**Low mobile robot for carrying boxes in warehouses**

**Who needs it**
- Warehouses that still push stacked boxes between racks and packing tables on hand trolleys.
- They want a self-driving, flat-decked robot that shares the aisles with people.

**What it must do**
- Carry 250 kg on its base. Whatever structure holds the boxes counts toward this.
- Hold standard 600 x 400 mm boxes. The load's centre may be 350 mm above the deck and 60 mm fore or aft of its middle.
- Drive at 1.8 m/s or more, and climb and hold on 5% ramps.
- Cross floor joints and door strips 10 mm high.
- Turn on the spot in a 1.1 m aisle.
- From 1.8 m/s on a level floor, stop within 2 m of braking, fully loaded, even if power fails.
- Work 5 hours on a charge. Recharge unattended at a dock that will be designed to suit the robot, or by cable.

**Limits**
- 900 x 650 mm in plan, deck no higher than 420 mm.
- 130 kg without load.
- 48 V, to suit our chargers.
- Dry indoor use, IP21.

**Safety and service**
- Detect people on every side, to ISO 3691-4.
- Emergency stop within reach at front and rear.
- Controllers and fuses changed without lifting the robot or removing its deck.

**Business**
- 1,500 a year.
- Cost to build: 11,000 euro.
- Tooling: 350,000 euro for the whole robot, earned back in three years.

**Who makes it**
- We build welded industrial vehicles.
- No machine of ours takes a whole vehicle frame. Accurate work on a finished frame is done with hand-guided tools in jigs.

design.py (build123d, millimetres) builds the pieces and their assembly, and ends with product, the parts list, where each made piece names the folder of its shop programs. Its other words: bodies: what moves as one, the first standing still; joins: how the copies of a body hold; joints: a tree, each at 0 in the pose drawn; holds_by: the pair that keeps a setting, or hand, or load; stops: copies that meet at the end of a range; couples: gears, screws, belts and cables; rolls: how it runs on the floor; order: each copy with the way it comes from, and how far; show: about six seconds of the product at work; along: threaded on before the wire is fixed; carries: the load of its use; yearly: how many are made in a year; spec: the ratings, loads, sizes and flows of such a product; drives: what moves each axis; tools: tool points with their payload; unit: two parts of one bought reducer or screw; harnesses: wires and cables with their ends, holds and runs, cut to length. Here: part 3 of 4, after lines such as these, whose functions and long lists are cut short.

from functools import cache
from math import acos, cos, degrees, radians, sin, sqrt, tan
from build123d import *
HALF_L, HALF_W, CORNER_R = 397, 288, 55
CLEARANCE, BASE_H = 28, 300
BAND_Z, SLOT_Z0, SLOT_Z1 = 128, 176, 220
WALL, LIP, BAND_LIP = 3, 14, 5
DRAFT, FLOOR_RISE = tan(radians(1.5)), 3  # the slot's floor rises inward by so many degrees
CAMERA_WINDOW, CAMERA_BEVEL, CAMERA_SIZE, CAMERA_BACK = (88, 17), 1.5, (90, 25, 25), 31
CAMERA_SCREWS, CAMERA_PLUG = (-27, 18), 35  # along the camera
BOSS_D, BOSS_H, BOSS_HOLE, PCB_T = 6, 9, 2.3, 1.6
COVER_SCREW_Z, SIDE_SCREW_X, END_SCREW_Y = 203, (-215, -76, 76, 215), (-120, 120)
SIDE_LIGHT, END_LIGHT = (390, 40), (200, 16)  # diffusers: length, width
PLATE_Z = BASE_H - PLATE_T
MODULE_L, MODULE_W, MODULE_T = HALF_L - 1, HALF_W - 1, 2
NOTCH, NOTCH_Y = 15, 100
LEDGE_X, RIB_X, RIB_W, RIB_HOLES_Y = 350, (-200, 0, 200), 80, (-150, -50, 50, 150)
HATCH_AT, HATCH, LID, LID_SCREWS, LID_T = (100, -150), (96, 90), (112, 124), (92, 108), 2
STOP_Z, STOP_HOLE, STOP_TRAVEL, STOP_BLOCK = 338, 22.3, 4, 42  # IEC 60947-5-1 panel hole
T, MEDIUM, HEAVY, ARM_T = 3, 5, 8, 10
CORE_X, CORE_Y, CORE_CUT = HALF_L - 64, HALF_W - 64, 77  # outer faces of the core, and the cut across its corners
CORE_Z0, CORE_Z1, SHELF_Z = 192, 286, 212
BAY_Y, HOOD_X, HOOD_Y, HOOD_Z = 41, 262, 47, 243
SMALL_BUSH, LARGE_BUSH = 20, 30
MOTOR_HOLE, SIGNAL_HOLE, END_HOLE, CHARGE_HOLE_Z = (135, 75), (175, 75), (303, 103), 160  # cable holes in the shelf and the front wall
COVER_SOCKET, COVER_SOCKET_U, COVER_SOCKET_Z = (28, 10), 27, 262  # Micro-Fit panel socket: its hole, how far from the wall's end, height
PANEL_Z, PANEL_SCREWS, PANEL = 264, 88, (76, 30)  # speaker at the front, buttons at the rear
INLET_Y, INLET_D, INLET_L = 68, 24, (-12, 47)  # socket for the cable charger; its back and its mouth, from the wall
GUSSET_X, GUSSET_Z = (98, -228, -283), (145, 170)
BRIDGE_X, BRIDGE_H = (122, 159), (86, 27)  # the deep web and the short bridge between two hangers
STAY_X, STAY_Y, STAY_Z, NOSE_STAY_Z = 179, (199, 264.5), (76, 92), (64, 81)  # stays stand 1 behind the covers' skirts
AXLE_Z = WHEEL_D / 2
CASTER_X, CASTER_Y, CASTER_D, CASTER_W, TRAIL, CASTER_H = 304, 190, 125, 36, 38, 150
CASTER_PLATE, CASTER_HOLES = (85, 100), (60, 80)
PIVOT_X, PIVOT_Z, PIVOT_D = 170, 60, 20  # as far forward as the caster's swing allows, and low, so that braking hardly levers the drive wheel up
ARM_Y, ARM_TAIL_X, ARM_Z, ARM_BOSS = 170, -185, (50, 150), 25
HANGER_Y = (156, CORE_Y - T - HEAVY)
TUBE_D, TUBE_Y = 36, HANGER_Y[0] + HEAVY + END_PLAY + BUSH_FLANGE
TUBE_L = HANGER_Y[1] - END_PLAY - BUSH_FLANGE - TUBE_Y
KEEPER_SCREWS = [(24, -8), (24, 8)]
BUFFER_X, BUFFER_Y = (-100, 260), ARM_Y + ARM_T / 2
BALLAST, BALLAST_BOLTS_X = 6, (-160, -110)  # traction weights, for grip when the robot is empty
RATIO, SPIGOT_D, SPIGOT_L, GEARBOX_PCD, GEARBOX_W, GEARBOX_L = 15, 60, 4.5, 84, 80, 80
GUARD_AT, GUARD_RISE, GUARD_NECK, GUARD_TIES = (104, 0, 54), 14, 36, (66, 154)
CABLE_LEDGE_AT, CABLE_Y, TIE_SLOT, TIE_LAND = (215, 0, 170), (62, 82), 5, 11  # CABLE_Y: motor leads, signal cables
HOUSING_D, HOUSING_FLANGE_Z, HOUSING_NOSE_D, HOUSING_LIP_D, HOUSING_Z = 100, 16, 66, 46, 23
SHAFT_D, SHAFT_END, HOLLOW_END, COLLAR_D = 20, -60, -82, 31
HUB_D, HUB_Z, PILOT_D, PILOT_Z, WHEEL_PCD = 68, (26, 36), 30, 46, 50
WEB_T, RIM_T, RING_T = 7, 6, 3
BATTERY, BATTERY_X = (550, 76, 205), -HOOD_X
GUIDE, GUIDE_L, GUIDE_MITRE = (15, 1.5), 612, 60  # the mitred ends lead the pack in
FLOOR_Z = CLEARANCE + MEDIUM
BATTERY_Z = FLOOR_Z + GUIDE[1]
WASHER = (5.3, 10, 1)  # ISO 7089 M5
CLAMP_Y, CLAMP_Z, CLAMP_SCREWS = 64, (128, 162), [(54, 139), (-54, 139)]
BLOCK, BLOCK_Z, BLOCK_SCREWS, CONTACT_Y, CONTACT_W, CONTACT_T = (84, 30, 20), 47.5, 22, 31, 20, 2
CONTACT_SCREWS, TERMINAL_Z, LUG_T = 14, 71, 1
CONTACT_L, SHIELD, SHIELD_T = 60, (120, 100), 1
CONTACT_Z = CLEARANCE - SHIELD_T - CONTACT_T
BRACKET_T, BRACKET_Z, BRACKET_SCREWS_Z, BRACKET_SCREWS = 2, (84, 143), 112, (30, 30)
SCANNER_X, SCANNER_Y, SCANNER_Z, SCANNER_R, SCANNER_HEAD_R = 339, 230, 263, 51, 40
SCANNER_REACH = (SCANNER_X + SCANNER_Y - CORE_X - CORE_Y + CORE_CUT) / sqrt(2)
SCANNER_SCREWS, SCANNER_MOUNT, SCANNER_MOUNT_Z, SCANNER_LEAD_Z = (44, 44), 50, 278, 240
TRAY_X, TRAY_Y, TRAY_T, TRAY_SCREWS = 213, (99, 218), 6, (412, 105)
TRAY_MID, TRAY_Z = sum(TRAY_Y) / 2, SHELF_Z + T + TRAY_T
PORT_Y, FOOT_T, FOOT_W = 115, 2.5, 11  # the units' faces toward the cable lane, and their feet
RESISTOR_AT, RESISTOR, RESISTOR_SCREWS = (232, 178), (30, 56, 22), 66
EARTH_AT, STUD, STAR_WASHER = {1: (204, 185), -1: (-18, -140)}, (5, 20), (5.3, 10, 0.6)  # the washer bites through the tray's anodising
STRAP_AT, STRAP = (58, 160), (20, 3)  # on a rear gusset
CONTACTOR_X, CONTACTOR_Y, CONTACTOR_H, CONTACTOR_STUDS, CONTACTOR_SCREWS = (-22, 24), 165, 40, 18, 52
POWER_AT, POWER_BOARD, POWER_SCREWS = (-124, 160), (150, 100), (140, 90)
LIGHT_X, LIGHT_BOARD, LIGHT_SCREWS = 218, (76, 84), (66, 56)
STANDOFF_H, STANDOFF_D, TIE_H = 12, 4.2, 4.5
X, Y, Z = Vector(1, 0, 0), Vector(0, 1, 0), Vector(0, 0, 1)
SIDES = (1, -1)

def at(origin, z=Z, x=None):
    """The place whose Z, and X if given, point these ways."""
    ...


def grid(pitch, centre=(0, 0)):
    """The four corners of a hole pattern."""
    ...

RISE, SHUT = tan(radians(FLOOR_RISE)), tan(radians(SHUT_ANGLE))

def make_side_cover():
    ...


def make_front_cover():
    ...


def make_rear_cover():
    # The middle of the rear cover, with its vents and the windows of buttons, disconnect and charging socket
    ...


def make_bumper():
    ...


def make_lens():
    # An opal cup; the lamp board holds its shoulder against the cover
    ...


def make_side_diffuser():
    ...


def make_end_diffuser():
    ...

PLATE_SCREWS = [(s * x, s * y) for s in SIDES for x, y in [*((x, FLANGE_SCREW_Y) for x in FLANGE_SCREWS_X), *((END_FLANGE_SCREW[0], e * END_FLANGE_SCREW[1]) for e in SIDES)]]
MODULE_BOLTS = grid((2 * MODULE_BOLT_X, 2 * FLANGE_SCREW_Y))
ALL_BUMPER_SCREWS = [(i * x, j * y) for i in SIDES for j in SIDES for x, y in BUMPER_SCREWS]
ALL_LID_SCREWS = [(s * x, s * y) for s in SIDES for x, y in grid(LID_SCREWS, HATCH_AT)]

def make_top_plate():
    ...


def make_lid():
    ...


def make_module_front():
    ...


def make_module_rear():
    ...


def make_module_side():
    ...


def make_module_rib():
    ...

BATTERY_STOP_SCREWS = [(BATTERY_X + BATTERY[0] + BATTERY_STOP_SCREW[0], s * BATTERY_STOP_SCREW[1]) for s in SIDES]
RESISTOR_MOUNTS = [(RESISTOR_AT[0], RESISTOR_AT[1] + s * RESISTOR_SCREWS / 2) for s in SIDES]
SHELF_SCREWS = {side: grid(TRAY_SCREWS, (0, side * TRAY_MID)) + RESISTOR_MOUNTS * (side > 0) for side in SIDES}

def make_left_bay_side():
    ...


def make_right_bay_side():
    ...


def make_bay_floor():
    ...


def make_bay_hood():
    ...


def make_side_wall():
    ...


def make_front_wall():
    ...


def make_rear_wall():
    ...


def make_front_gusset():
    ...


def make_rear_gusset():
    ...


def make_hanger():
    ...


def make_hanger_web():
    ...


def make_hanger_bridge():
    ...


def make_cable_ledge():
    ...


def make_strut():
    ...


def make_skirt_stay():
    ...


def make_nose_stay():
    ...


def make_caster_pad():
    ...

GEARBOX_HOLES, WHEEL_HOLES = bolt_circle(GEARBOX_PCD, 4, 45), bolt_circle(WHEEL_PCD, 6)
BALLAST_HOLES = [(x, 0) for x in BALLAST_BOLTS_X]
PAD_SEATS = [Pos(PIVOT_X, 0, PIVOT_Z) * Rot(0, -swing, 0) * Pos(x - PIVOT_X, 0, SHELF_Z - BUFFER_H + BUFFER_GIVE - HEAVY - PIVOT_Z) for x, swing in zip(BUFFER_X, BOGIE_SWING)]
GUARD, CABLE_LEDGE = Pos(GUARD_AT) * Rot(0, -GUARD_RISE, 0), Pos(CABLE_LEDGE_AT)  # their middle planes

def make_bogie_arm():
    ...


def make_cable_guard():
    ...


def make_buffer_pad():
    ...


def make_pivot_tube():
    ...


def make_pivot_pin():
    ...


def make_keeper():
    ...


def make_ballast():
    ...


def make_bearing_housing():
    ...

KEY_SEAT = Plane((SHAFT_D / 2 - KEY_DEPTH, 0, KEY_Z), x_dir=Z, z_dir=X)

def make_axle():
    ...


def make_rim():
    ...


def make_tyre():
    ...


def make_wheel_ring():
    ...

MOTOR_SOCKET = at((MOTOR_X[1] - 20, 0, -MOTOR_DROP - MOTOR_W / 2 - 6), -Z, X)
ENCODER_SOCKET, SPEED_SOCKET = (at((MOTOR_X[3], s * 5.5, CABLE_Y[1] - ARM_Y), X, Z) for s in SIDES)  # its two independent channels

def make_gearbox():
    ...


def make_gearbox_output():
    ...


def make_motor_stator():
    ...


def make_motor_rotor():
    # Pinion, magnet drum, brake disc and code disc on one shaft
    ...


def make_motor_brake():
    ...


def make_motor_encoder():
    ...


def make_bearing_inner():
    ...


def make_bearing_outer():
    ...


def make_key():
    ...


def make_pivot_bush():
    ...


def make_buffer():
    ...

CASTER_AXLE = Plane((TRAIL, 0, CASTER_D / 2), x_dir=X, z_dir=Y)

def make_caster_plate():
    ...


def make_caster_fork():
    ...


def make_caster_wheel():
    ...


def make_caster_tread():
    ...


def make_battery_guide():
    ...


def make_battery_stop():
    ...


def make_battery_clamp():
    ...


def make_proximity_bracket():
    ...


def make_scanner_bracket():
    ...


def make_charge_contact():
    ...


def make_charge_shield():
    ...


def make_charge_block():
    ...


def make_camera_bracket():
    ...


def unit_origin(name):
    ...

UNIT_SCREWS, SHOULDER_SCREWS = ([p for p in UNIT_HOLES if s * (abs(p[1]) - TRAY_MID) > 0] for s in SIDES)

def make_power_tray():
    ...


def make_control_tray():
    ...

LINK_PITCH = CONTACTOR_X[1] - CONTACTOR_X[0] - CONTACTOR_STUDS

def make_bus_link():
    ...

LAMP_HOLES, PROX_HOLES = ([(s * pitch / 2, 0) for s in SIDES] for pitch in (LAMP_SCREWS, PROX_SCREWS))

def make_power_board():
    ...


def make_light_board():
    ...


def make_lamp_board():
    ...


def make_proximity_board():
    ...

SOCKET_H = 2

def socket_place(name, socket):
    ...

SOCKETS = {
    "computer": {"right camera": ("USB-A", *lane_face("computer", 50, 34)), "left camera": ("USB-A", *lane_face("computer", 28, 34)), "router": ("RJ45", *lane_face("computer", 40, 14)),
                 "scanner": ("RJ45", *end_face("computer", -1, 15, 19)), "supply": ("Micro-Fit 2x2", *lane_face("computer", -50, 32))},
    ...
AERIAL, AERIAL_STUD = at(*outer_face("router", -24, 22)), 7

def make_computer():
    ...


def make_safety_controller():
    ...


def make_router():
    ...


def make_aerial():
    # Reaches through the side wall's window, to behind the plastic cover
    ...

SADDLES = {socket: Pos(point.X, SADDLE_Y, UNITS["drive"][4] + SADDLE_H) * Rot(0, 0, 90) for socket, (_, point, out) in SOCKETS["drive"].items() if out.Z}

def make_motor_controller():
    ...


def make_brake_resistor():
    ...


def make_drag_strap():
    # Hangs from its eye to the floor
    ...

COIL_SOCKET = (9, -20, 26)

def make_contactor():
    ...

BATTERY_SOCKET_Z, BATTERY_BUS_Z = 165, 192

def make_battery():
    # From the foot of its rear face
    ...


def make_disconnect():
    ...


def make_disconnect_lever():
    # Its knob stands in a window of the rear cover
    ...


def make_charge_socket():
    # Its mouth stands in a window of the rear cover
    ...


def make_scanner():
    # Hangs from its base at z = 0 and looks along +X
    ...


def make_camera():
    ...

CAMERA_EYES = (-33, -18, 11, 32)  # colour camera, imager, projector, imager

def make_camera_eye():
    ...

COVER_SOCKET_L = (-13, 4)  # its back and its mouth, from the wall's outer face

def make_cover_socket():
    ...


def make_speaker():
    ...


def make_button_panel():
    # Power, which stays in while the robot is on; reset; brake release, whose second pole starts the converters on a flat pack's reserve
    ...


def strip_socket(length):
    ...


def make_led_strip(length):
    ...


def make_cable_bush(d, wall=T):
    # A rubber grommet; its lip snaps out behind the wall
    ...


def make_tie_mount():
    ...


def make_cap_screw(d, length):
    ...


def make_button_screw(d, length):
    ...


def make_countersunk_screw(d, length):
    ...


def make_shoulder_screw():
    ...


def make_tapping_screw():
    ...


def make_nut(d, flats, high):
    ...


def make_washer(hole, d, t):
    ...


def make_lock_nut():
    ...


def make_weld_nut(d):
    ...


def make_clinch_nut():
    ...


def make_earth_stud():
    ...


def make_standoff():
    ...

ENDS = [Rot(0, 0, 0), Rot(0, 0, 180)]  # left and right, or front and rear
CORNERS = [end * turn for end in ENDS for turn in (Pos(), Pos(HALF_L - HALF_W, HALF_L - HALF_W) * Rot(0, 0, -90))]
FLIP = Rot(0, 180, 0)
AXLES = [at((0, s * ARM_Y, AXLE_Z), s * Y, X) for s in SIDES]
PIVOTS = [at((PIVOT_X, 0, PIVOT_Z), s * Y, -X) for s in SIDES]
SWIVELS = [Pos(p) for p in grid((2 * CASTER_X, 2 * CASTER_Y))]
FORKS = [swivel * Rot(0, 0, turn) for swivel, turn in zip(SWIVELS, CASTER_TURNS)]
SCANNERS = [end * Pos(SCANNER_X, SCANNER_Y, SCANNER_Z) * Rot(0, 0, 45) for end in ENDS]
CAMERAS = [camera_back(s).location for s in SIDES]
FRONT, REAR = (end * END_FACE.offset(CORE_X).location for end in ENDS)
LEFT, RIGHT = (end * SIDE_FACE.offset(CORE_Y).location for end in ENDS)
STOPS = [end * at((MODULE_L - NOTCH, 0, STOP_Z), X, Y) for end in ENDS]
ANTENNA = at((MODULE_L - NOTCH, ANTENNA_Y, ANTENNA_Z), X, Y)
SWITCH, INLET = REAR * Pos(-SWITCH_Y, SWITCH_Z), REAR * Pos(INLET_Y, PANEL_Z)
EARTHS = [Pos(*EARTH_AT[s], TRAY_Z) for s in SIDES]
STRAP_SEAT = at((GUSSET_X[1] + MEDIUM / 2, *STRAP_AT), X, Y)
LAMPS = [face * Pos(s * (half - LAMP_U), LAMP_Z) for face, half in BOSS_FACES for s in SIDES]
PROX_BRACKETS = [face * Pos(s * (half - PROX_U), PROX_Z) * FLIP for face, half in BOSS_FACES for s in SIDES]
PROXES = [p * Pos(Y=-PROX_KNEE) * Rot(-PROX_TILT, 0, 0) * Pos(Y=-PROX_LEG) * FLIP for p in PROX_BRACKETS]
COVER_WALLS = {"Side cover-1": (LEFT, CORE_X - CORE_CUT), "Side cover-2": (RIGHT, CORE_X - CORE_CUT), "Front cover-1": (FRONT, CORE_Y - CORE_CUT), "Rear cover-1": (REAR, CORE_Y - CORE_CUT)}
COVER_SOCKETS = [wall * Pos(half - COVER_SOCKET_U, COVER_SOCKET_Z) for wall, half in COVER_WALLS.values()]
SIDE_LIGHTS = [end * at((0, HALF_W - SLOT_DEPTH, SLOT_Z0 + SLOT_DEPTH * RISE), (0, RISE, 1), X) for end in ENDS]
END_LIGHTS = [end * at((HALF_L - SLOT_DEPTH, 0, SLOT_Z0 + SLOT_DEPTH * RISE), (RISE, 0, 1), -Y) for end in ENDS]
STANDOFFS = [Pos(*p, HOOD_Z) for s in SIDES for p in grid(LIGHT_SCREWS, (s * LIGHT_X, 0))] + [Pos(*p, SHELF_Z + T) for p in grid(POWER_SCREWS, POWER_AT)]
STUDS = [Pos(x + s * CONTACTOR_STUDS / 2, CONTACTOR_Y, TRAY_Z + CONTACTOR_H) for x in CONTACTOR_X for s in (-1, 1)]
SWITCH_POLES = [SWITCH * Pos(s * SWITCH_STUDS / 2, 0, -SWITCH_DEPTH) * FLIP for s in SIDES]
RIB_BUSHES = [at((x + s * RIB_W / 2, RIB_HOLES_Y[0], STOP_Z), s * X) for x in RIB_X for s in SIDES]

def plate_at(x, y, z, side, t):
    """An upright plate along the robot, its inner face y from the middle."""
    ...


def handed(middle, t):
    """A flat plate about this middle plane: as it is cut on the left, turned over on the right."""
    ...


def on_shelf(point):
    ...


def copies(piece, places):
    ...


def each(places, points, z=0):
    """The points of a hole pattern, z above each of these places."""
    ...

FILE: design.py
def behind(face, points):
    """Places on the far side of a chassis sheet."""
    return [p * FLIP for p in each([face], points, -T)]


CHARGE_TERMINALS = each([FRONT], [(s * CONTACT_Y, TERMINAL_Z) for s in SIDES], BLOCK[2] + CONTACT_T)
SCANNER_WALLS = [p * at((-SCANNER_REACH, 0, -SCANNER_Z), X, Y) for p in SCANNERS]
SCANNER_MOUNTS = [(s * SCANNER_MOUNT / 2, SCANNER_MOUNT_Z) for s in SIDES]
SIDE_SCREWS, END_SCREWS = ([(u, COVER_SCREW_Z) for u in row] for row in (SIDE_SCREW_X, END_SCREW_Y))
PANEL_MOUNTS, BLOCK_MOUNTS = [(s * PANEL_SCREWS / 2, PANEL_Z) for s in SIDES], [(s * BLOCK_SCREWS / 2, BLOCK_Z) for s in SIDES]
CAMERA_MOUNTS = grid(BRACKET_SCREWS, (0, BRACKET_SCREWS_Z))
SHELVES = {"Left bay side-1": 1, "Right bay side-1": -1}
# Weld nuts, by the sheet that carries them
M5_NUTS = {"Side wall-1": behind(LEFT, SIDE_SCREWS) + behind(SCANNER_WALLS[0], SCANNER_MOUNTS), "Side wall-2": behind(RIGHT, SIDE_SCREWS) + behind(SCANNER_WALLS[1], SCANNER_MOUNTS),
           "Front wall-1": behind(FRONT, END_SCREWS + CAMERA_MOUNTS + BLOCK_MOUNTS), "Rear wall-1": behind(REAR, END_SCREWS + CLAMP_SCREWS)}
M4_NUTS = {"Front wall-1": behind(FRONT, PANEL_MOUNTS), "Rear wall-1": behind(REAR, PANEL_MOUNTS),
           **{sheet: behind(Pos(Z=SHELF_Z + T), SHELF_SCREWS[s]) for sheet, s in SHELVES.items()}}
M6_NUTS = {sheet: [Pos(x, s * BUFFER_Y, SHELF_Z + T) for x in BUFFER_X] for sheet, s in SHELVES.items()}
M10_NUTS = {"Side wall-1": behind(Pos(Z=PLATE_Z), MODULE_BOLTS[::2]), "Side wall-2": behind(Pos(Z=PLATE_Z), MODULE_BOLTS[1::2])}
CLINCH_NUTS = {sheet: behind(Pos(Z=PLATE_Z), PLATE_SCREWS[a:b]) for sheet, a, b in (("Side wall-1", 0, 3), ("Front wall-1", 3, 5), ("Side wall-2", 5, 8), ("Rear wall-1", 8, 10))}


# ================================================================ wiring
# BAT      48 V 25 A   battery with its 50 A fuse > disconnect > power board J1                         Battery lead
# CHG      48 V 15 A   plus contact > J2 > Q1 and Q2 back to back > F2 20 A > BAT; dead off the dock    Charge lead
# DOCK     48 V 1 A    CHG > F10 > D5 > converter U2: a live dock wakes the safety controller           Charge lead
# CABLE    48 V 10 A   rear socket > J12 > ideal diode Q3 > F2 > BAT; it needs no controller            Cable charger
# +48V     22 A        BAT > F1 40 A > J3 > two contactors in series > motor controller                 Drive supply
# DUMP     26 A peak   DC link > the motor controller's chopper, from 57 V > brake resistor             Brake resistor
# PRE      0.5 A       +48V > F9 > PTC TH1 > K1 > the motor controller's diode                           Drive logic
# +24V_C   1.7 A       BAT > F3 > converter U1 > F5 > router, and computer > both cameras by USB        Forward harness, Computer supply, Cameras
# +24V     0.8 A       converter U1 > F8 > light boards > lamps, strips and proximity sensors           Forward harness, Rear lights, covers
# +24V_S   1.4 A       BAT > F4 > converter U2 > F6 > safety controller > scanners, contactors, brakes  Forward harness, Scanners, Safety outputs
# +24V_D   0.1 A       converter U2 > F7 > drive logic                                                  Drive logic
# FRAME                screens and motor cases > both controllers' earth tabs > studs > drag strap      Left earth, Right earth
# The drives take 46 A for some seconds. AWG10 silicone bears 51 A and an XT90 45 A without end; pin 1 of every XT plug is minus.
# The power button enables both converters down to 40.1 V (Buttons); when it is let out, the safety controller keeps HOLD until the computer has shut down.
# Either charger enables them too and sets CHARGER. Only the cable sets PLUGGED, which bars driving (Drive logic); the robot leaves a live dock by itself.
# Each motor and its brake hang on one channel of the motor controller (Motor), its encoder on that channel's input (Encoder).
# Each encoder's second channel goes to the safety controller (Encoder), which picks one of the scanners' four fields by it.
# Both stop buttons' two contacts, both scanners, reset and brake release go to the safety controller, which also switches precharge and charging.
# A safety stop is of category 1 (SS1): the motors brake at 1.2 m/s2, under the tyres' grip at any load, while the safety controller watches the ramp.
# At standstill, or if the ramp is missed, it drops the contactors, the torque enables and both poles of the brakes' supply, and reads each
# contactor's mirror contact back (Safety outputs).
SEATS = {"Bay hood-1": Plane.XY.offset(HOOD_Z + T), "Left bay side-1": Plane.XY.offset(SHELF_Z + T), "Right bay side-1": Plane.XY.offset(SHELF_Z + T),
         "Top plate-1": Plane.XY.offset(BASE_H), "Front wall-1": Plane(FRONT * Pos(Z=-T) * FLIP), "Power tray-1": Plane.XY.offset(TRAY_Z), "Rear wall-1": Plane(REAR * Pos(Z=-T) * FLIP)}
HOOD, LEFT_SHELF, RIGHT_SHELF, ROOF, BULKHEAD, TRAY, TRANSOM = SEATS
# Tie mounts on the chassis: what each sticks to, its place there, and the way of its cable
CHASSIS_MOUNTS = {
    "computer": (HOOD, -150, 0, Y), "trunk 1": (HOOD, -70, 25, X), "trunk 2": (HOOD, -10, 25, X), "trunk 3": (HOOD, 68, 25, X),
    "outputs": (HOOD, 42, -25, Y), "speed": (HOOD, 68, -22, Y), "motor": (HOOD, 112, -10, Y), "encoder": (HOOD, 142, -10, Y), "scanner": (HOOD, 165, 25, Y),
    "buttons 1": (HOOD, -125, -28, X), "buttons 2": (HOOD, -45, -28, X), "buttons 3": (HOOD, -168, 30, Y), "return": (TRAY, -2, 207, X),
    "charge 1": (BULKHEAD, 0, 205, Z), **{f"charge {k}": (LEFT_SHELF, x, 62, X) for k, x in enumerate((220, 90, -40, -170), 2)},
    "logic": (LEFT_SHELF, 10, 85, X), "battery": (LEFT_SHELF, -258, 135, Y), "battery bus": (LEFT_SHELF, -240, 62, X), "camera 3": (BULKHEAD, 24, 244, Y),
    "front scanner": (LEFT_SHELF, 245, 125, X + Y), "rear scanner 1": (RIGHT_SHELF, -185, -66, X), "rear scanner 2": (RIGHT_SHELF, -90, -62, X),
    "network": (RIGHT_SHELF, 70, -62, X), "camera 1": (RIGHT_SHELF, 65, -88, X), "camera 2": (RIGHT_SHELF, 215, -88, X), "module": (ROOF, 290, -85, Y),
    "cover 1": (LEFT_SHELF, -226, 150, Y), "cover 2": (RIGHT_SHELF, 226, -150, Y),
    "rear stop 1": (ROOF, -100, -150, X), "rear stop 2": (ROOF, -290, -85, Y), "inlet 1": (TRANSOM, -24, 279, Y), "inlet 2": (LEFT_SHELF, -240, 100, Y),
}


def cover_mounts(cover):
    """A row of tie mounts on the ceiling of a cover's slot, and one under each end of its floor."""
    (wall, half), depth = COVER_WALLS[cover], HALF_W - CORE_Y
    last, gaps, fall = half - COVER_SOCKET_U, round(half / 64), SHUT if wall in (LEFT, RIGHT) else DRAFT
    upper = [at((last * (1 - 2 * n / gaps), SLOT_Z1 - (depth - 22) * fall, 22), (0, 1, -fall), X) for n in range(gaps + 1)]
    lower = [at((s * (half - 22), SLOT_Z0 + (depth - 12) * RISE, 12), (0, -1, -RISE), (0, -RISE, 1)) for s in SIDES]
    return {f"{cover} {row}{n}": (cover, wall * place * Pos(Z=WALL)) for row, places in (("upper", upper), ("lower", lower)) for n, place in enumerate(places, 1)}


MOUNTS = {**{name: (seat, at(SEATS[seat].from_local_coords((u, v)), SEATS[seat].z_dir, along)) for name, (seat, u, v, along) in CHASSIS_MOUNTS.items()},
          **{name: mount for cover in COVER_WALLS for name, mount in cover_mounts(cover).items()}}
BUS = (("GND", "black"), ("CANH", "yellow"), ("CANL", "green"))
DIN_47100 = ("white", "brown", "green", "yellow", "grey", "pink", "blue", "red")


def tied(copy, bridge, bundle):
    """A tie round a bundle that lies on a bridge, along its X."""
    seat = Plane(bridge).offset(bundle / 2)
    return {"tie": copy, "at": list(seat.origin), "along": list(seat.x_dir)}


def tie(name, bundle):
    return tied(f"Tie mount-{list(MOUNTS).index(name) + 1}", MOUNTS[name][1] * Pos(Z=TIE_H), bundle)


def saddle(socket, bundle):
    return tied("Motor controller-1", Pos(unit_origin("drive")) * SADDLES[socket], bundle)


def end_at(copy, by, place, out=Z, row=X, **words):
    """An end at a place; out and row are in that place's own axes."""
    plane = Plane(place)
    way = {key: list(plane.from_local_coords(axis) - plane.origin) for key, axis in (("out", out), ("row", row))}
    return {"on": copy, "by": by, "at": list(plane.origin), **way, **words}


def ring(copy, place, out):
    return end_at(copy, "ring M5", place, out, Z)


def port(name, socket, **words):
    copy = {"computer": "Computer-1", "safety": "Safety controller-1", "router": "Router-1", "drive": "Motor controller-1"}[name]
    return end_at(copy, SOCKETS[name][socket][0], Pos(unit_origin(name)) * socket_place(name, socket) * Pos(Z=SOCKET_H), **words)

def header(ref, copy="Power board-1", **words):
    return {"board": copy, "ref": ref, **words}


def covered(cover, *via):
    return {"via": list(via), "cover": cover}


def harness(name, after, ends, runs, holds=None, wires=(), cables=()):
    return {"name": name, "after": after, "ends": ends, "holds": holds or {}, "runs": runs, "wires": list(wires), "cables": list(cables)}


def pin_to_pin(a, b, size, amps, *nets):
    """Wires (net, colour) from pin 1 onward; the first two carry the supply."""
    return [[net, f"{a}.{k}", f"{b}.{k}", f"{size} {colour}", amps if k < 3 else 0.1] for k, (net, colour) in enumerate(nets, 1)]


def signal_cable(a, b, d, nets):
    """The screen's drain wire takes the last pin at both ends."""
    cores = [[net, str(k), str(k), colour, 0.2] for k, (net, colour) in enumerate(zip(nets.split(), DIN_47100), 1)]
    drain = ["SCREEN", *[str(len(cores) + 1)] * 2, "black", 0]
    return {"kind": f"{len(cores)}x0.14 screened robot cable", "d": d, "from": a, "to": b, "cores": [*cores, drain]}


def patch_cable(a, b):
    return {"kind": "Cat6", "d": 3.8, "from": a, "to": b}


def motor_harnesses(k, hand, motor_way, encoder_way, speed_way):
    """Motor leads and signal cables have their own ties, loops and bushes. The right motor's and the left speed cable cross the hood, where they are tied."""
    side, low = SIDES[k - 1], hand.lower()
    power, signal = (side * y for y in CABLE_Y)
    to_encoder, to_speed = (50, 52)[::side]  # the lower socket is nearer the tie

    def across(y, bundle):
        return {"bogie": tied(f"Cable guard-{k}", GUARD * Pos(GUARD_TIES[1], y, MEDIUM / 2), bundle), "chassis": tied(f"Cable ledge-{k}", CABLE_LEDGE * Pos(0, y, MEDIUM / 2), bundle)}

    def loop(y):
        return "bogie", 148, [280, y, 136], [246, y, 174], "chassis"

    # The motor leads' braid is tinned copper, and is crimped in with FRAME at both ends
    leads = (("U", "brown", 11), ("V", "black", 11), ("W", "grey", 11), ("BRAKE+", "red", 0.3), ("BRAKE-", "blue", 0.3), ("FRAME", "green-yellow", 0))
    return [
        harness(f"{hand} motor", WIRED, {"motor": end_at(f"Motor stator-{k}", "Mega-Fit 2x3", AXLES[k - 1] * MOTOR_SOCKET), "drive": port("drive", f"{low} motor", keyed="coding key")},
                [covered("grey braid", "motor", 56, "near", 90, *loop(power), motor_way[0], [160, side * 68, 180], [MOTOR_HOLE[0], side * MOTOR_HOLE[1], SHELF_Z], *motor_way[1:], "saddle", 42, "drive")],
                {"near": tied(f"Cable guard-{k}", GUARD * Pos(GUARD_TIES[0], power, MEDIUM / 2), 9), **across(power, 9), "saddle": saddle(f"{low} motor", 9), **({"t": tie("motor", 9)} if side < 0 else {})},
                [[net, f"motor.{n}", f"drive.{n}", f"AWG16 silicone {colour}", amps] for n, (net, colour, amps) in enumerate(leads, 1)]),
        harness(f"{hand} encoder", WIRED,
                {"encoder": end_at(f"Motor encoder-{k}", "Micro-Fit 2x5", AXLES[k - 1] * ENCODER_SOCKET), "drive": port("drive", f"{low} encoder", keyed="coding key"),
                 "speed": end_at(f"Motor encoder-{k}", "Micro-Fit 2x4", AXLES[k - 1] * SPEED_SOCKET), "safety": port("safety", f"{low} speed", keyed="coding key")},
                [["speed", to_speed, "bogie"], ["encoder", to_encoder, *loop(signal), encoder_way[0], [SIGNAL_HOLE[0] + 2, side * (SIGNAL_HOLE[1] + 4 * side), SHELF_Z], *encoder_way[1:], "saddle", 45, "drive"],
                 ["chassis", speed_way[0], [SIGNAL_HOLE[0] - 2, side * (SIGNAL_HOLE[1] - 4 * side), SHELF_Z], *speed_way[1:], "safety"]],
                {**across(signal, 8.6), "saddle": saddle(f"{low} encoder", 4.8), "t": tie("encoder" if side < 0 else "speed", 4.8)},
                cables=[signal_cable("encoder", "drive", 4.8, "+5V GND CLK+ CLK- DATA+ DATA- TEMP+ TEMP-"), signal_cable("speed", "safety", 4.6, "+24V_S GND A+ A- B+ B-")]),
    ]


def earth_lead(k, hand, name, way, *run):
    """Bonds a controller's case, and the screens that end on it, to the stud that also bonds its tray."""
    return harness(f"{hand} earth", WIRED, {"stud": ring(f"Earth stud-{k}", EARTHS[k - 1] * Pos(Z=STAR_WASHER[2]), way), "unit": port(name, "earth")},
                   [["stud", *run, "unit"]], wires=[["FRAME", "stud.1", "unit.1", "AWG14 silicone green-yellow", 0]])


def stop_end(k):
    return end_at(f"Stop contacts-{k}", "ferrule", STOPS[k - 1] * Pos(Z=-STOP_BLOCK) * FLIP, pitch=6)


def scanner_ends(k, network):
    back = SCANNERS[k - 1] * at((-SCANNER_R, 0, SCANNER_LEAD_Z - SCANNER_Z), -X, Y)
    return {"scanner": end_at(f"Scanner-{k}", "lead", back), "safety": port("safety", ("front", "rear")[k - 1] + " scanner", keyed="coding pin"), "network": port(network, "scanner")}


def cover_harnesses(k, cover, name):
    """A lead from a light board to the socket in the wall, and the loom that is tied into the cover and parts from the robot at that one plug."""
    (wall, half), socket, at_end = COVER_WALLS[cover], COVER_SOCKETS[k - 1], k > 2
    light, first = (2, 1, 1, 2)[k - 1], 1 if at_end else 3
    strip, strip_at, strip_l = (f"End LED strip-{k - 2}", END_LIGHTS[k - 3], END_LIGHT[0]) if at_end else (f"Side LED strip-{k}", SIDE_LIGHTS[k - 1], SIDE_LIGHT[0])

    def way(s, *points):
        """Points by their distance past one end of the wall, their height, and their distance in front of the wall."""
        return [list((wall * Pos(s * (half + u), z, w)).position) for u, z, w in points]

    ends = {"plug": end_at(f"Cover socket-{k}", "Micro-Fit 2x7", socket * Pos(Z=COVER_SOCKET_L[1]), after=f"@cover {k}"), "strip": end_at(strip, "PicoBlade 3", strip_at * strip_socket(strip_l))}
    holds = {mount.split()[-1]: tie(mount, 3.6) for mount in cover_mounts(cover)}
    row, slot = [hold for hold in holds if "upper" in hold], strip_l / 2 + 14 - half
    runs = [covered("sleeve", "plug", 120, *way(1, (-45, 262, 32), (-70, 246, 28), (-52, 231, 22)), row[0]), ["lower1", 85, *way(1, (-26, 166, -12), (slot + 4, 185, -6)), "strip"],
            covered("sleeve", "plug", 150, *way(1, (-55, 272, 24), (-95, 255, 14), (-115, 232, 20)), row[1]), *(covered("sleeve", a, 122, b) for a, b in zip(row[1:], row[2:]))]
    wires = []
    for n, s, upper in ((1, 1, row[0]), (2, -1, row[-1])):
        ends |= {f"lamp{n}": header("J1", f"Lamp board-{2 * k + n - 2}"), f"prox{n}": header("J1", f"Proximity board-{2 * k + n - 2}")}
        runs += [covered("sleeve", upper, 145, *way(s, (2, 229, 8), (10, 220, -3), (8, 190, -4), (-18, 174, -10)), f"lower{n}"),
                 covered("twisted", upper, 50, f"lamp{n}"), covered("twisted", f"lower{n}", 50, f"prox{n}")]
        wires += [("+24V", f"lamp{n}.1", "red"), (f"LAMP{first + n - 1}>LAMP", f"lamp{n}.2", "white"),
                  ("+3V3", f"prox{n}.1", "orange"), (f"PROX{first + n - 1}>PROX", f"prox{n}.2", "violet"), ("GND", f"prox{n}.3", "black")]
    wires += [("+24V", "strip.1", "red"), (f"DATA{2 - at_end}", "strip.2", "green"), ("GND", "strip.3", "black")]

    inner = [list((ENDS[light - 1] * Pos(p)).position) for p in (((245, 62, 282), (295, 112, 264)) if at_end else ((208, -70, 280), (226, -122, 236), (226, -182, 246)))]
    lead = ("board", 145, *inner, "socket") if at_end else ("board", 150, *inner[:2], "t", 80, inner[2], "socket")
    return [
        harness(f"{name} cover lead", WIRED, {"board": header(f"J{2 - at_end}", f"Light board-{light}", keyed="marked sleeve"), "socket": end_at(f"Cover socket-{k}", "lead", socket * Pos(Z=COVER_SOCKET_L[0]) * FLIP)},
                [covered("sleeve", *lead)], not at_end and {"t": tie(f"cover {k}", 4.8)},
                [[net.split(">")[0], f"board.{pin}", f"socket.{pin}", f"AWG26 {colour}", 0.15] for pin, (net, _, colour) in enumerate(wires, 1)]),
        harness(f"{name} cover", strip, ends, runs, holds, [[net, f"plug.{pin}", to, f"AWG26 {colour}", 0.15] for pin, (net, to, colour) in enumerate(wires, 1)]),
    ]


WIRED, PLUS, MINUS = "Board screw-8", "AWG10 silicone red", "AWG10 silicone black"
SCANNER_CABLES = [signal_cable("scanner", "safety", 4.8, "+24V_S GND OSSD1 OSSD2 FIELD_A1 FIELD_A2 FIELD_B1 FIELD_B2"), patch_cable("scanner", "network")]
STOP_CABLE = signal_cable("safety", "stop", 4.2, "TEST1 STOP1 TEST2 STOP2")
SAFETY_NETS = {"coil1": "K1+ K1- TEST1 MIRROR1", "coil2": "K2+ K2- TEST2 MIRROR2", "drive": "STO1+ STO1- STO2+ STO2- BRAKE_FEED+ BRAKE_FEED-"}
HARNESSES = [
    harness("Battery lead", "Clamp screw-2",
            {"battery": end_at("Battery-1", "SB50", at((BATTERY_X, 0, BATTERY_Z + BATTERY_SOCKET_Z), -X, -Y)), "board": header("J1"),
             "in": ring("Disconnect-1", SWITCH_POLES[0], -X), "out": ring("Disconnect-1", SWITCH_POLES[1], Y)},
            [covered("braid", "battery", 68, [-316, 2, 218], "y"), ["y", 40, "in"], ["y", 140, [-278, 62, 250], "t"], ["out", 115, [-284, 96, 282], [-264, 104, 246], "t"],
             covered("braid", "t", 72, [-248, 168, 231], "board")], {"y": {"at": [-306, 22, 242], "along": [0.4, 1, 0.6]}, "t": tie("battery", 11.2)},
            [["BAT", "battery.1", "in.1", PLUS, 25], ["BAT", "out.1", "board.2", PLUS, 25], ["GND", "battery.2", "board.1", MINUS, 25]]),
    harness("Battery bus", "Clamp screw-2", {"battery": end_at("Battery-1", "Micro-Fit 2x1", at((BATTERY_X, 0, BATTERY_Z + BATTERY_BUS_Z), -X, Y)), "board": header("J10")},
            [covered("twisted", "battery", 105, [-284, 22, 228], [-270, 58, 224], "t", 120, [-205, 76, 250], [-186, 104, 266], "board")], {"t": tie("battery bus", 2.8)}, pin_to_pin("battery", "board", "AWG24", 0.1, *BUS[1:])),
    harness("Charge lead", WIRED,
            {**{name: ring(f"Charge contact-{k}", CHARGE_TERMINALS[k - 1], Y - s * X) for k, name, s in ((1, "plus", 1), (2, "minus", -1))}, "board": header("J2")},
            [["plus", 47, "y"], ["minus", 47, "y"],
             covered("braid", "y", 108, [347, 0, 140], [330, 0, 160], [316, 0, 178], "t1", 150, [310, 18, 230], [275, 60, 226], "t2",
                     135, [135, 56, 224], "t3", 135, "t4", 135, "t5", 145, [-212, 84, 232], [-210, 118, 274], "board")],
            {"y": {"at": [347, 0, 114], "along": [0, 0, 1]}, **{f"t{k}": tie(f"charge {k}", 9.8) for k in range(1, 6)}},
            [["CHG", "plus.1", "board.2", "AWG12 silicone red", 15], ["GND", "minus.1", "board.1", "AWG12 silicone black", 15]]),
    harness("Cable charger", WIRED, {"socket": end_at("Charge socket-1", "lead", INLET * Pos(Z=INLET_L[0]) * FLIP), "board": header("J12")},
            [covered("sleeve", "socket", 63, [-306, -56, 268], "t1", 190, [-306, 24, 284], [-262, 52, 272], [-242, 72, 240], "t2", 120, [-238, 126, 246], [-215, 150, 268], "board")],
            {f"t{k}": tie(f"inlet {k}", 6.4) for k in (1, 2)}, [["CABLE", "socket.2", "board.2", "AWG16 silicone red", 10], ["GND", "socket.1", "board.1", "AWG16 silicone black", 10]]),
    harness("Drive supply", "Bus link-1", {"board": header("J3"), "in": ring("Contactor-1", STUDS[0], Y), "out": ring("Contactor-2", STUDS[3], Y - 1.5 * X), "drive": port("drive", "supply")},
            [["board", 105, [-60, 194, 268], [-40, 202, 266], "in"], ["board", 115, [-62, 176, 254], [-46, 198, 244], [-25, 207, 230], "t", 57, "drive"],
             ["out", 65, [11, 187, 260], [24, 200, 256], "drive"]],
            {"t": tie("return", 5.3)}, [["+48V", "board.2", "in.1", PLUS, 22], ["+48V", "out.1", "drive.2", PLUS, 22], ["GND", "board.1", "drive.1", MINUS, 22]]),
    harness("Brake resistor", WIRED, {"resistor": end_at("Brake resistor-1", "lead", Pos(*RESISTOR_AT, SHELF_Z + T + RESISTOR[2])), "drive": port("drive", "resistor")},
            [covered("twisted", "resistor", 100, [230, 192, 268], [214, 186, 278], [214, 169, 260], "drive")], wires=pin_to_pin("resistor", "drive", "AWG16 silicone", 6, ("DUMP+", "red"), ("DUMP-", "black"))),
    earth_lead(1, "Left", "drive", -Y, 85, [208, 150, 228], [212, 134, 240]), earth_lead(2, "Right", "safety", -Y, 60, [-24, -176, 238]),
    *motor_harnesses(1, "Left", (245, [140, 90, 262]), (200, [177, 92, 262]), (245, [150, 58, 246], [90, 30, 266], "t", 90)),
    *motor_harnesses(2, "Right", (205, [122, -58, 251], "t", 190, [116, 70, 274]), (165, [150, -58, 250], "t", 190, [152, 70, 276]), (200, [150, -90, 238], [112, -80, 238], [86, -80, 238])),
    harness("Drive logic", WIRED, {"board": header("J9", keyed="marked sleeve"), "drive": port("drive", "bus")},
            [covered("twisted", "board", 115, [-55, 105, 260], "t", 175, [60, 85, 232], [86, 110, 268], "saddle", 44, "drive")], {"t": tie("logic", 4.6), "saddle": saddle("bus", 4.6)},
            pin_to_pin("board", "drive", "AWG22", 0.1, ("+24V_D", "red"), BUS[0], ("PRE", "orange"), *BUS[1:], ("PLUGGED", "violet"))),
    harness("Computer supply", WIRED, {"board": header("J4"), "computer": port("computer", "supply")},
            [covered("twisted", "board", 135, [-149, 95, 264], "t", 230, [-140, -50, 262], [-105, -62, 280], [-100, -92, 284], [-135, -80, 268], "computer")], {"t": tie("computer", 3.8)}, pin_to_pin("board", "computer", "AWG22", 1.5, ("+24V_C", "red"), *BUS)),
    harness("Rear lights", WIRED, {"board": header("J8", keyed="marked sleeve"), "lights": header("J3", "Light board-2")},
            [covered("twisted", "board", 150, [-168, 95, 272], [-180, 25, 286], "lights")], wires=pin_to_pin("board", "lights", "AWG22", 0.4, ("+24V", "red"), *BUS)),
    harness("Forward harness", WIRED,
            {**{ref: header(ref, keyed="marked sleeve") for ref in ("J5", "J6", "J7")}, "safety": port("safety", "supply"), "router": port("router", "supply"), "lights": header("J3", "Light board-1")},
            [covered("twisted", "J5", 140, [-124, 90, 266], [-110, 40, 254], "t1"), covered("twisted", "J6", 130, [-106, 90, 266], [-102, 45, 256], "t1"), covered("twisted", "J7", 125, [-92, 90, 266], [-96, 48, 258], "t1"),
             covered("braid", "t1", 62, "t2", 80, "t3"), covered("twisted", "t2", 150, [18, -10, 254], "safety"), covered("twisted", "t3", 200, [96, 0, 275], [118, -95, 284], "router"),
             covered("twisted", "t3", 145, [120, 22, 274], [168, 6, 287], "lights")], {f"t{k}": tie(f"trunk {k}", 7) for k in (1, 2, 3)},
            [*pin_to_pin("J5", "safety", "AWG22", 1.4, ("+24V_S", "red"), BUS[0], ("PRE_ON", "orange"), *BUS[1:], ("CHG_ON", "blue"), ("HOLD", "white"), ("CHARGER", "violet")),
             *pin_to_pin("J6", "router", "AWG22", 0.2, ("+24V_C", "red"), BUS[0]), *pin_to_pin("J7", "lights", "AWG22", 0.4, ("+24V", "red"), *BUS)]),
    harness("Safety outputs", WIRED,
            {"safety": port("safety", "outputs"), "drive": port("drive", "safety"),
             **{f"coil{k}": end_at(f"Contactor-{k}", "JST XH 4", Pos(x, CONTACTOR_Y, TRAY_Z) * at(COIL_SOCKET, -Y, X), keyed="either way round") for k, x in enumerate(CONTACTOR_X, 1)}},
            [covered("sleeve", "safety", 85, "t", 95, [42, 25, 262], "y"), ["y", 145, [98, 110, 276], "saddle", 44, "drive"], ["y", 112, "coil1"], ["y", 90, "coil2"]],
            {"t": tie("outputs", 6.4), "saddle": saddle("safety", 4.2), "y": {"at": [42, 62, 256], "along": [0, 1, 0]}},
            [[net, f"safety.{4 * k + pin}", f"{end}.{pin}", f"AWG24 {DIN_47100[pin - 1]}", 0.6 if "BRAKE" in net else 0.1] for k, (end, nets) in enumerate(SAFETY_NETS.items()) for pin, net in enumerate(nets.split(), 1)]),
    harness("Front scanner", WIRED, scanner_ends(1, "router"),
            [["scanner", 96, "t1"], ["t1", 142, [190, 78, 245], "t2"], ["t2", 125, "network"], ["t2", 180, [148, -22, 266], [92, -60, 270], "safety"]],
            {"t1": tie("front scanner", 8.4), "t2": tie("scanner", 8.4)}, cables=SCANNER_CABLES),
    harness("Rear scanner", WIRED, scanner_ends(2, "computer"), [["scanner", 47, "y"], ["y", 85, "network"], ["y", 140, [-235, -100, 228], "t1", 100, "t2", 150, [-5, -60, 234], "safety"]],
            {"y": {"at": [-270, -161, 240], "along": [1, 1, 0]}, **{f"t{k}": tie(f"rear scanner {k}", 4.8) for k in (1, 2)}}, cables=SCANNER_CABLES),
    harness("Network", WIRED, {"computer": port("computer", "router"), "router": port("router", "computer")},
            [["computer", 215, [-68, -66, 244], [-50, -52, 274], [-10, -54, 262], [25, -60, 230], "t", 135, [135, -55, 226], "router"]], {"t": tie("network", 3.8)}, cables=[patch_cable("computer", "router")]),
    harness("Cameras", WIRED,
            {**{hand: end_at(f"Camera-{k}", "USB-C", CAMERAS[k - 1] * Pos(X=CAMERA_PLUG) * FLIP) for k, hand in ((1, "left"), (2, "right"))}, "usb1": port("computer", "left camera"), "usb2": port("computer", "right camera")},
            [["usb1", 210, [-70, -54, 258], [-35, -52, 250], [0, -84, 230], "t1"], ["usb2", 195, [-48, -62, 268], [-22, -70, 262], [5, -88, 226], "t1"], ["t1", 155, [135, -94, 222], "t2"],
             ["t2", 148, [280, -78, 234], "t3", 242, [310, 62, 250], [300, 100, 214], [306, 112, 160], "left"], ["t2", 195, [272, -94, 236], [299, -101, 212], [306, -112, 160], "right"]],
            {f"t{k}": tie(f"camera {k}", d) for k, d in enumerate((7.6, 7.6, 3.8), 1)}, cables=[{"kind": "USB cable", "d": 3.8, "from": a, "to": b, "amps": 0.4} for a, b in (("usb1", "left"), ("usb2", "right"))]),
    harness("Speaker", WIRED, {"board": header("J4", "Light board-1"), "speaker": end_at("Speaker-1", "lead", FRONT * Pos(0, PANEL_Z, FOOT_T) * FLIP)},
            [covered("twisted", "board", 104, [268, 8, 276], "speaker")], wires=pin_to_pin("board", "speaker", "AWG26", 0.3, ("SPK+", "red"), ("SPK-", "black"))),
    harness("Buttons", WIRED, {"panel": end_at("Button panel-1", "lead", REAR * Pos(0, PANEL_Z, FOOT_T) * FLIP), "board": header("J11"), "safety": port("safety", "buttons", keyed="coding key")},
            [covered("sleeve", "panel", 100, "y", 135, [-190, -22, 276], "t1", 82, "t2", 145, [0, -60, 272], [14, -105, 287], "safety"),
             covered("twisted", "y", 130, [-190, -16, 282], [-169, 0, 262], "t3", 140, [-172, 100, 280], "board")],
            {"y": {"at": [-245, 0, 282], "along": [1, 0, 0]}, **{f"t{k}": tie(f"buttons {k}", 3) for k in (1, 2, 3)}},
            [*pin_to_pin("panel", "safety", "AWG26", 0.1, *zip(("TEST3", "POWER_SENSE", "RESET", "RELEASE"), DIN_47100)),
             ["POWER", "panel.5", "board.1", "AWG26 grey", 0.1], ["ON", "panel.6", "board.2", "AWG26 pink", 0.1], ["RESERVE", "panel.7", "board.3", "AWG26 blue", 0.1]]),
    *(loom for k, (cover, name) in enumerate(zip(COVER_WALLS, ("Left", "Right", "Front", "Rear")), 1) for loom in cover_harnesses(k, cover, name)),
    harness("Module", "Module bolt-4",
            {"safety": port("safety", "front stop", keyed="either way round"), "router": port("router", "antenna"), "stop": stop_end(1),
             "antenna": end_at("Antenna socket-1", "lead", ANTENNA * Pos(Z=-MODULE_T - 7) * FLIP)},
            [["safety", 315, [86, -156, 326], [160, -150, 342], [240, -150, 338], "t"], ["router", 260, [136, -150, 318], [160, -150, 331], [240, -146, 330], "t"],
             ["t", 120, [298, -20, 328], "stop"], ["t", 220, [298, 30, 308], [335, 70, 312], "antenna"]], {"t": tie("module", 6.5)},
            cables=[STOP_CABLE, {"kind": "coax", "d": 2.8, "from": "router", "to": "antenna"}]),
    harness("Rear stop", "Module bolt-4", {"safety": port("safety", "rear stop", keyed="either way round"), "stop": stop_end(2)},
            [["safety", 235, [70, -145, 318], [40, -150, 336], [-40, -150, 332], "t1", 245, [-160, -150, 332], [-240, -146, 332], "t2", 120, [-298, -20, 328], "stop"]],
            {f"t{k}": tie(f"rear stop {k}", 4.2) for k in (1, 2)}, cables=[STOP_CABLE]),
]


if __name__ == "__main__":
    assembly = Compound(children=[
        Pos(0, 0, SHELF_Z) * make_left_bay_side(),  # Left bay side-1
        ENDS[1] * Pos(0, 0, SHELF_Z) * make_right_bay_side(),  # Right bay side-1
        Pos(0, 0, CLEARANCE) * make_bay_floor(),  # Bay floor-1
        Pos(0, 0, HOOD_Z) * make_bay_hood(),  # Bay hood-1
        *copies(make_side_wall(), [wall * Pos(Z=-T) for wall in (LEFT, RIGHT)]),  # Side wall
        FRONT * Pos(Z=-T) * make_front_wall(),  # Front wall-1
        REAR * Pos(Z=-T) * make_rear_wall(),  # Rear wall-1
        *copies(make_front_gusset(), [at((GUSSET_X[0] - s * MEDIUM / 2, 0, 0), s * X, s * Y) for s in SIDES]),  # Front gusset
        *copies(make_rear_gusset(), [at((x - s * MEDIUM / 2, 0, 0), s * X, s * Y) for s in SIDES for x in GUSSET_X[1:]]),  # Rear gusset
        *copies(make_hanger(), [plate_at(PIVOT_X, y, PIVOT_Z, s, HEAVY) for s in SIDES for y in HANGER_Y]),  # Hanger
        *copies(make_hanger_web(), [at((BRIDGE_X[0], y, SHELF_Z), X, Y) for y in (HANGER_Y[0] + HEAVY, -HANGER_Y[1])]),  # Hanger web
        *copies(make_hanger_bridge(), [at((BRIDGE_X[1], y, SHELF_Z), X, Y) for y in (HANGER_Y[0] + HEAVY, -HANGER_Y[1])]),  # Hanger bridge
        *copies(make_cable_ledge(), handed(CABLE_LEDGE, MEDIUM)),  # Cable ledge
        *copies(make_strut(), [plate_at(0, ARM_Y, 0, s, ARM_T) for s in SIDES]),  # Strut
        *copies(make_caster_pad(), [swivel * Pos(Z=CASTER_H) * end for swivel, end in zip(SWIVELS, ENDS * 2)]),  # Caster pad
        *copies(make_skirt_stay(), [end * at((s * STAY_X - HEAVY / 2, 0, 0), X, Y) for end in ENDS for s in SIDES]),  # Skirt stay
        plate_at(0, -MEDIUM / 2, 0, 1, MEDIUM) * make_nose_stay(),  # Nose stay-1
        *copies(make_weld_nut(4), sum(M4_NUTS.values(), [])),  # Weld nut M4
        *copies(make_weld_nut(5), sum(M5_NUTS.values(), [])),  # Weld nut M5
        *copies(make_weld_nut(6), sum(M6_NUTS.values(), [])),  # Weld nut M6
        *copies(make_weld_nut(10), sum(M10_NUTS.values(), [])),  # Weld nut M10
        *copies(make_clinch_nut(), sum(CLINCH_NUTS.values(), [])),  # Clinch nut
        *copies(make_standoff(), STANDOFFS),  # Standoff
        *copies(make_earth_stud(), [p * Pos(Z=-TRAY_T - T) for p in EARTHS]),  # Earth stud
        *copies(make_washer(*STAR_WASHER), EARTHS),  # Earth washer
        *copies(make_lock_nut(), [p * Pos(Z=STAR_WASHER[2] + LUG_T) for p in EARTHS]),  # Earth nut
        STRAP_SEAT * make_drag_strap(),  # Drag strap-1
        STRAP_SEAT * Pos(Z=STRAP[1]) * make_washer(*WASHER),  # Strap washer-1
        STRAP_SEAT * Pos(Z=STRAP[1] + WASHER[2]) * make_cap_screw(5, 20),  # Strap screw-1
        STRAP_SEAT * Pos(Z=-MEDIUM) * FLIP * make_lock_nut(),  # Strap nut-1
        *copies(make_cover_socket(), COVER_SOCKETS),  # Cover socket
        *copies(make_cable_bush(SMALL_BUSH), [wall * Pos(0, PANEL_Z, -T) * FLIP for wall in (FRONT, REAR)]),  # Small bush
        *copies(make_cable_bush(LARGE_BUSH), [*on_shelf(END_HOLE), *on_shelf(MOTOR_HOLE), *(p * at((-SCANNER_REACH, 0, SCANNER_LEAD_Z - SCANNER_Z), X) for p in SCANNERS),
                                              FRONT * Pos(0, CHARGE_HOLE_Z, -T) * FLIP, *on_shelf(SIGNAL_HOLE)]),  # Large bush
        *copies(make_cable_bush(LARGE_BUSH, MODULE_T), RIB_BUSHES),  # Rib bush
        *copies(make_buffer(), [Pos(x, s * BUFFER_Y, SHELF_Z) * FLIP for s in SIDES for x in BUFFER_X]),  # Buffer
        *copies(make_tie_mount(), [place for _, place in MOUNTS.values()]),  # Tie mount

        *copies(make_bogie_arm(), [plate_at(0, ARM_Y, AXLE_Z, s, ARM_T) for s in SIDES]),  # Bogie arm
        *copies(make_buffer_pad(), [Pos(Y=s * BUFFER_Y) * seat for s in SIDES for seat in PAD_SEATS]),  # Buffer pad
        *copies(make_cable_guard(), handed(GUARD, MEDIUM)),  # Cable guard
        *copies(make_pivot_tube(), [p * Pos(Z=TUBE_Y) for p in PIVOTS]),  # Pivot tube
        *copies(make_pivot_bush(), [p * end for p in PIVOTS for end in (Pos(Z=TUBE_Y) * FLIP, Pos(Z=TUBE_Y + TUBE_L))]),  # Pivot bush
        *copies(make_pivot_pin(), [p * Pos(Z=HANGER_Y[0]) for p in PIVOTS]),  # Pivot pin
        *copies(make_keeper(), [p * Pos(Z=HANGER_Y[1] + HEAVY) for p in PIVOTS]),  # Keeper
        *copies(make_cap_screw(5, 10), each(PIVOTS, KEEPER_SCREWS, HANGER_Y[1] + HEAVY + T)),  # Keeper screw
        *copies(make_ballast(), [p * Pos(Z=-ARM_T * (k + 1)) for p in AXLES for k in range(BALLAST)]),  # Ballast
        *copies(make_cap_screw(8, 70), [p * FLIP for p in each(AXLES, BALLAST_HOLES, -ARM_T * BALLAST)]),  # Ballast screw
        *copies(make_gearbox(), AXLES),  # Gearbox
        *copies(make_gearbox_output(), AXLES),  # Gearbox output
        *copies(make_motor_stator(), AXLES),  # Motor stator
        *copies(make_motor_rotor(), AXLES),  # Motor rotor
        *copies(make_motor_brake(), AXLES),  # Motor brake
        *copies(make_motor_encoder(), AXLES),  # Motor encoder
        *copies(make_bearing_housing(), AXLES),  # Bearing housing
        *copies(make_bearing_inner(), [p * Pos(Z=SPIGOT_L) for p in AXLES]),  # Bearing inner ring
        *copies(make_bearing_outer(), [p * Pos(Z=SPIGOT_L) for p in AXLES]),  # Bearing outer ring
        *copies(make_cap_screw(6, 25), each(AXLES, GEARBOX_HOLES, HOUSING_FLANGE_Z)),  # Gearbox screw
        *copies(make_axle(), AXLES),  # Axle
        *copies(make_key(), [p * KEY_SEAT.location for p in AXLES]),  # Key
        *copies(make_cap_screw(8, 25), [p * Pos(Z=SHAFT_END - 8) * FLIP for p in AXLES]),  # Axle screw
        *copies(make_rim(), AXLES),  # Rim
        *copies(make_tyre(), AXLES),  # Tyre
        *copies(make_wheel_ring(), [p * Pos(Z=HUB_Z[1] + WEB_T) for p in AXLES]),  # Wheel ring
        *copies(make_cap_screw(6, 20), each(AXLES, WHEEL_HOLES, HUB_Z[1] + WEB_T + RING_T)),  # Wheel screw
        *copies(make_caster_plate(), SWIVELS),  # Caster plate
        *copies(make_caster_fork(), FORKS),  # Caster fork
        *copies(make_caster_wheel(), [fork * CASTER_AXLE.location for fork in FORKS]),  # Caster wheel
        *copies(make_caster_tread(), [fork * CASTER_AXLE.location for fork in FORKS]),  # Caster tread
        *copies(make_button_screw(8, 12), [p * FLIP for p in each(SWIVELS, grid(CASTER_HOLES), CASTER_H - 3)]),  # Caster screw

        *copies(make_battery_guide(), [Pos(GUIDE_L / 2 + T - CORE_X, 0, FLOOR_Z) * end * Pos(Y=-BAY_Y) for end in ENDS]),  # Battery guide
        Pos(BATTERY_X, 0, BATTERY_Z) * make_battery(),  # Battery-1
        Pos(BATTERY_X + BATTERY[0], 0, FLOOR_Z) * make_battery_stop(),  # Battery stop-1
        *copies(make_washer(*WASHER), each([Pos()], BATTERY_STOP_SCREWS, FLOOR_Z + T)),  # Battery stop washer
        *copies(make_cap_screw(5, 8), each([Pos()], BATTERY_STOP_SCREWS, FLOOR_Z + T + WASHER[2])),  # Battery stop screw
        REAR * make_battery_clamp(),  # Battery clamp-1
        *copies(make_button_screw(5, 12), each([REAR], CLAMP_SCREWS, T)),  # Clamp screw
        SWITCH * make_disconnect(),  # Disconnect-1
        SWITCH * make_disconnect_lever(),  # Disconnect lever-1
        INLET * make_charge_socket(),  # Charge socket-1
        *copies(make_nut(22, 27, 5), [SWITCH, *(p * Pos(Z=-MODULE_T) * FLIP for p in STOPS), INLET * Pos(Z=-T) * FLIP]),  # Panel nut
        Pos(CORE_X + BLOCK[2] - CONTACT_T, 0, CLEARANCE - SHIELD_T) * make_charge_shield(),  # Charge shield-1
        FRONT * Pos(0, BLOCK_Z) * make_charge_block(),  # Charge block-1
        *copies(make_cap_screw(5, 30), each([FRONT], BLOCK_MOUNTS, BLOCK[2])),  # Block screw
        *copies(make_charge_contact(), [Pos(CORE_X + BLOCK[2] + CONTACT_T, s * CONTACT_Y, CONTACT_Z) * ENDS[1] for s in SIDES]),  # Charge contact

        *copies(make_cap_screw(5, 16), each([FRONT], grid((2 * CONTACT_Y, CONTACT_SCREWS), (0, BLOCK_Z)), BLOCK[2] + CONTACT_T)),  # Contact screw
        *copies(make_cap_screw(5, 10), [p * Pos(Z=LUG_T) for p in CHARGE_TERMINALS]),  # Terminal screw
        FRONT * make_camera_bracket(),  # Camera bracket-1
        *copies(make_camera(), CAMERAS),  # Camera
        *copies(make_camera_eye(), each(CAMERAS, [(u, 0) for u in CAMERA_EYES], CAMERA_SIZE[2] - 1.5)),  # Camera eye
        *copies(make_button_screw(3, 6), [p * FLIP for p in each(CAMERAS, [(u, 0) for u in CAMERA_SCREWS], -BRACKET_T)]),  # Camera screw
        *copies(make_scanner(), SCANNERS),  # Scanner
        *copies(make_scanner_bracket(), [p * Pos(X=-SCANNER_REACH) for p in SCANNERS]),  # Scanner bracket
        *copies(make_button_screw(5, 10), each(SCANNERS, grid(SCANNER_SCREWS), T)),  # Scanner screw
        *copies(make_button_screw(5, 10), each([FRONT], CAMERA_MOUNTS, BRACKET_T) + each(SCANNER_WALLS, SCANNER_MOUNTS, T)),  # Bracket screw
        FRONT * Pos(0, PANEL_Z) * make_speaker(),  # Speaker-1
        REAR * Pos(0, PANEL_Z) * make_button_panel(),  # Button panel-1
        *copies(make_button_screw(4, 10), each([FRONT, REAR], PANEL_MOUNTS, FOOT_T)),  # Panel screw

        Pos(0, 0, SHELF_Z + T) * make_power_tray(),  # Power tray-1
        Pos(0, 0, SHELF_Z + T) * make_control_tray(),  # Control tray-1
        *copies(make_cap_screw(4, 14), each(ENDS, grid(TRAY_SCREWS, (0, TRAY_MID)), TRAY_Z)),  # Tray screw
        Pos(unit_origin("computer")) * make_computer(),  # Computer-1
        Pos(unit_origin("safety")) * make_safety_controller(),  # Safety controller-1
        Pos(unit_origin("router")) * make_router(),  # Router-1
        Pos(unit_origin("router")) * AERIAL * make_aerial(),  # Aerial-1
        Pos(unit_origin("drive")) * make_motor_controller(),  # Motor controller-1
        *copies(make_contactor(), [Pos(x, CONTACTOR_Y, TRAY_Z) for x in CONTACTOR_X]),  # Contactor
        *copies(make_cap_screw(4, 8), each([Pos()], UNIT_SCREWS, TRAY_Z + FOOT_T)),  # Unit screw
        *copies(make_shoulder_screw(), each([Pos()], SHOULDER_SCREWS, TRAY_Z)),  # Shoulder screw
        Pos(*RESISTOR_AT, SHELF_Z + T) * make_brake_resistor(),  # Brake resistor-1
        *copies(make_cap_screw(4, 10), each([Pos()], RESISTOR_MOUNTS, SHELF_Z + T + FOOT_T)),  # Resistor screw
        STUDS[1] * Pos(X=LINK_PITCH / 2) * make_bus_link(),  # Bus link-1
        *copies(make_lock_nut(), [*(p * Pos(Z=t) for p, t in zip(STUDS, (LUG_T, CONTACT_T, CONTACT_T, LUG_T))), *(p * Pos(Z=LUG_T) for p in SWITCH_POLES),
                                  *(p * Pos(Z=-CONTACT_T) * FLIP for p in CHARGE_TERMINALS)]),  # Terminal nut
        Pos(*POWER_AT, SHELF_Z + T + STANDOFF_H) * make_power_board(),  # Power board-1
        *copies(make_light_board(), [end * Pos(LIGHT_X, 0, HOOD_Z + STANDOFF_H) for end in ENDS]),  # Light board
        *copies(make_button_screw(3, 6), [p * Pos(Z=STANDOFF_H + PCB_T) for p in STANDOFFS]),  # Board screw

        *copies(make_side_cover(), ENDS),  # Side cover
        ENDS[0] * make_front_cover(),  # Front cover-1
        ENDS[1] * make_rear_cover(),  # Rear cover-1
        *copies(make_lens(), LAMPS),  # Lens
        *copies(make_lamp_board(), [p * Pos(Z=-PCB_T) for p in LAMPS]),  # Lamp board
        *copies(make_proximity_bracket(), PROX_BRACKETS),  # Proximity bracket
        *copies(make_proximity_board(), PROXES),  # Proximity board
        *copies(make_button_screw(3, 6), each(PROXES, PROX_HOLES, PCB_T)),  # Proximity screw
        *copies(make_tapping_screw(), each([p * FLIP for p in LAMPS], LAMP_HOLES, PCB_T) + each(PROX_BRACKETS, PROX_HOLES, BRACKET_T)),  # Boss screw
        *copies(make_led_strip(SIDE_LIGHT[0]), SIDE_LIGHTS),  # Side LED strip
        *copies(make_led_strip(END_LIGHT[0]), END_LIGHTS),  # End LED strip
        *copies(make_side_diffuser(), SIDE_LIGHTS),  # Side diffuser
        *copies(make_end_diffuser(), END_LIGHTS),  # End diffuser
        *copies(make_button_screw(5, 10), each([LEFT, RIGHT], SIDE_SCREWS, WALL) + each([FRONT, REAR], END_SCREWS, WALL)),  # Cover screw
        Pos(0, 0, PLATE_Z) * make_top_plate(),  # Top plate-1
        *copies(make_bumper(), CORNERS),  # Bumper
        *copies(make_button_screw(4, 8), [Pos(*p, PLATE_Z - WALL) * FLIP for p in ALL_BUMPER_SCREWS]),  # Bumper screw
        *copies(make_countersunk_screw(6, 12), each([Pos()], PLATE_SCREWS, BASE_H)),  # Plate screw
        *copies(make_lid(), [end * Pos(*HATCH_AT, BASE_H) for end in ENDS]),  # Lid
        *copies(make_button_screw(4, 8), each([Pos()], ALL_LID_SCREWS, BASE_H + LID_T)),  # Lid screw

        at((MODULE_L - NOTCH - MODULE_T, 0, BASE_H), X, Y) * make_module_front(),  # Module front-1
        ENDS[1] * at((MODULE_L - NOTCH - MODULE_T, 0, BASE_H), X, Y) * make_module_rear(),  # Module rear-1
        *copies(make_module_side(), [end * at((0, MODULE_W - MODULE_T, BASE_H), Y, -X) for end in ENDS]),  # Module side
        *copies(make_module_rib(), [Pos(x, 0, BASE_H) for x in RIB_X]),  # Module rib
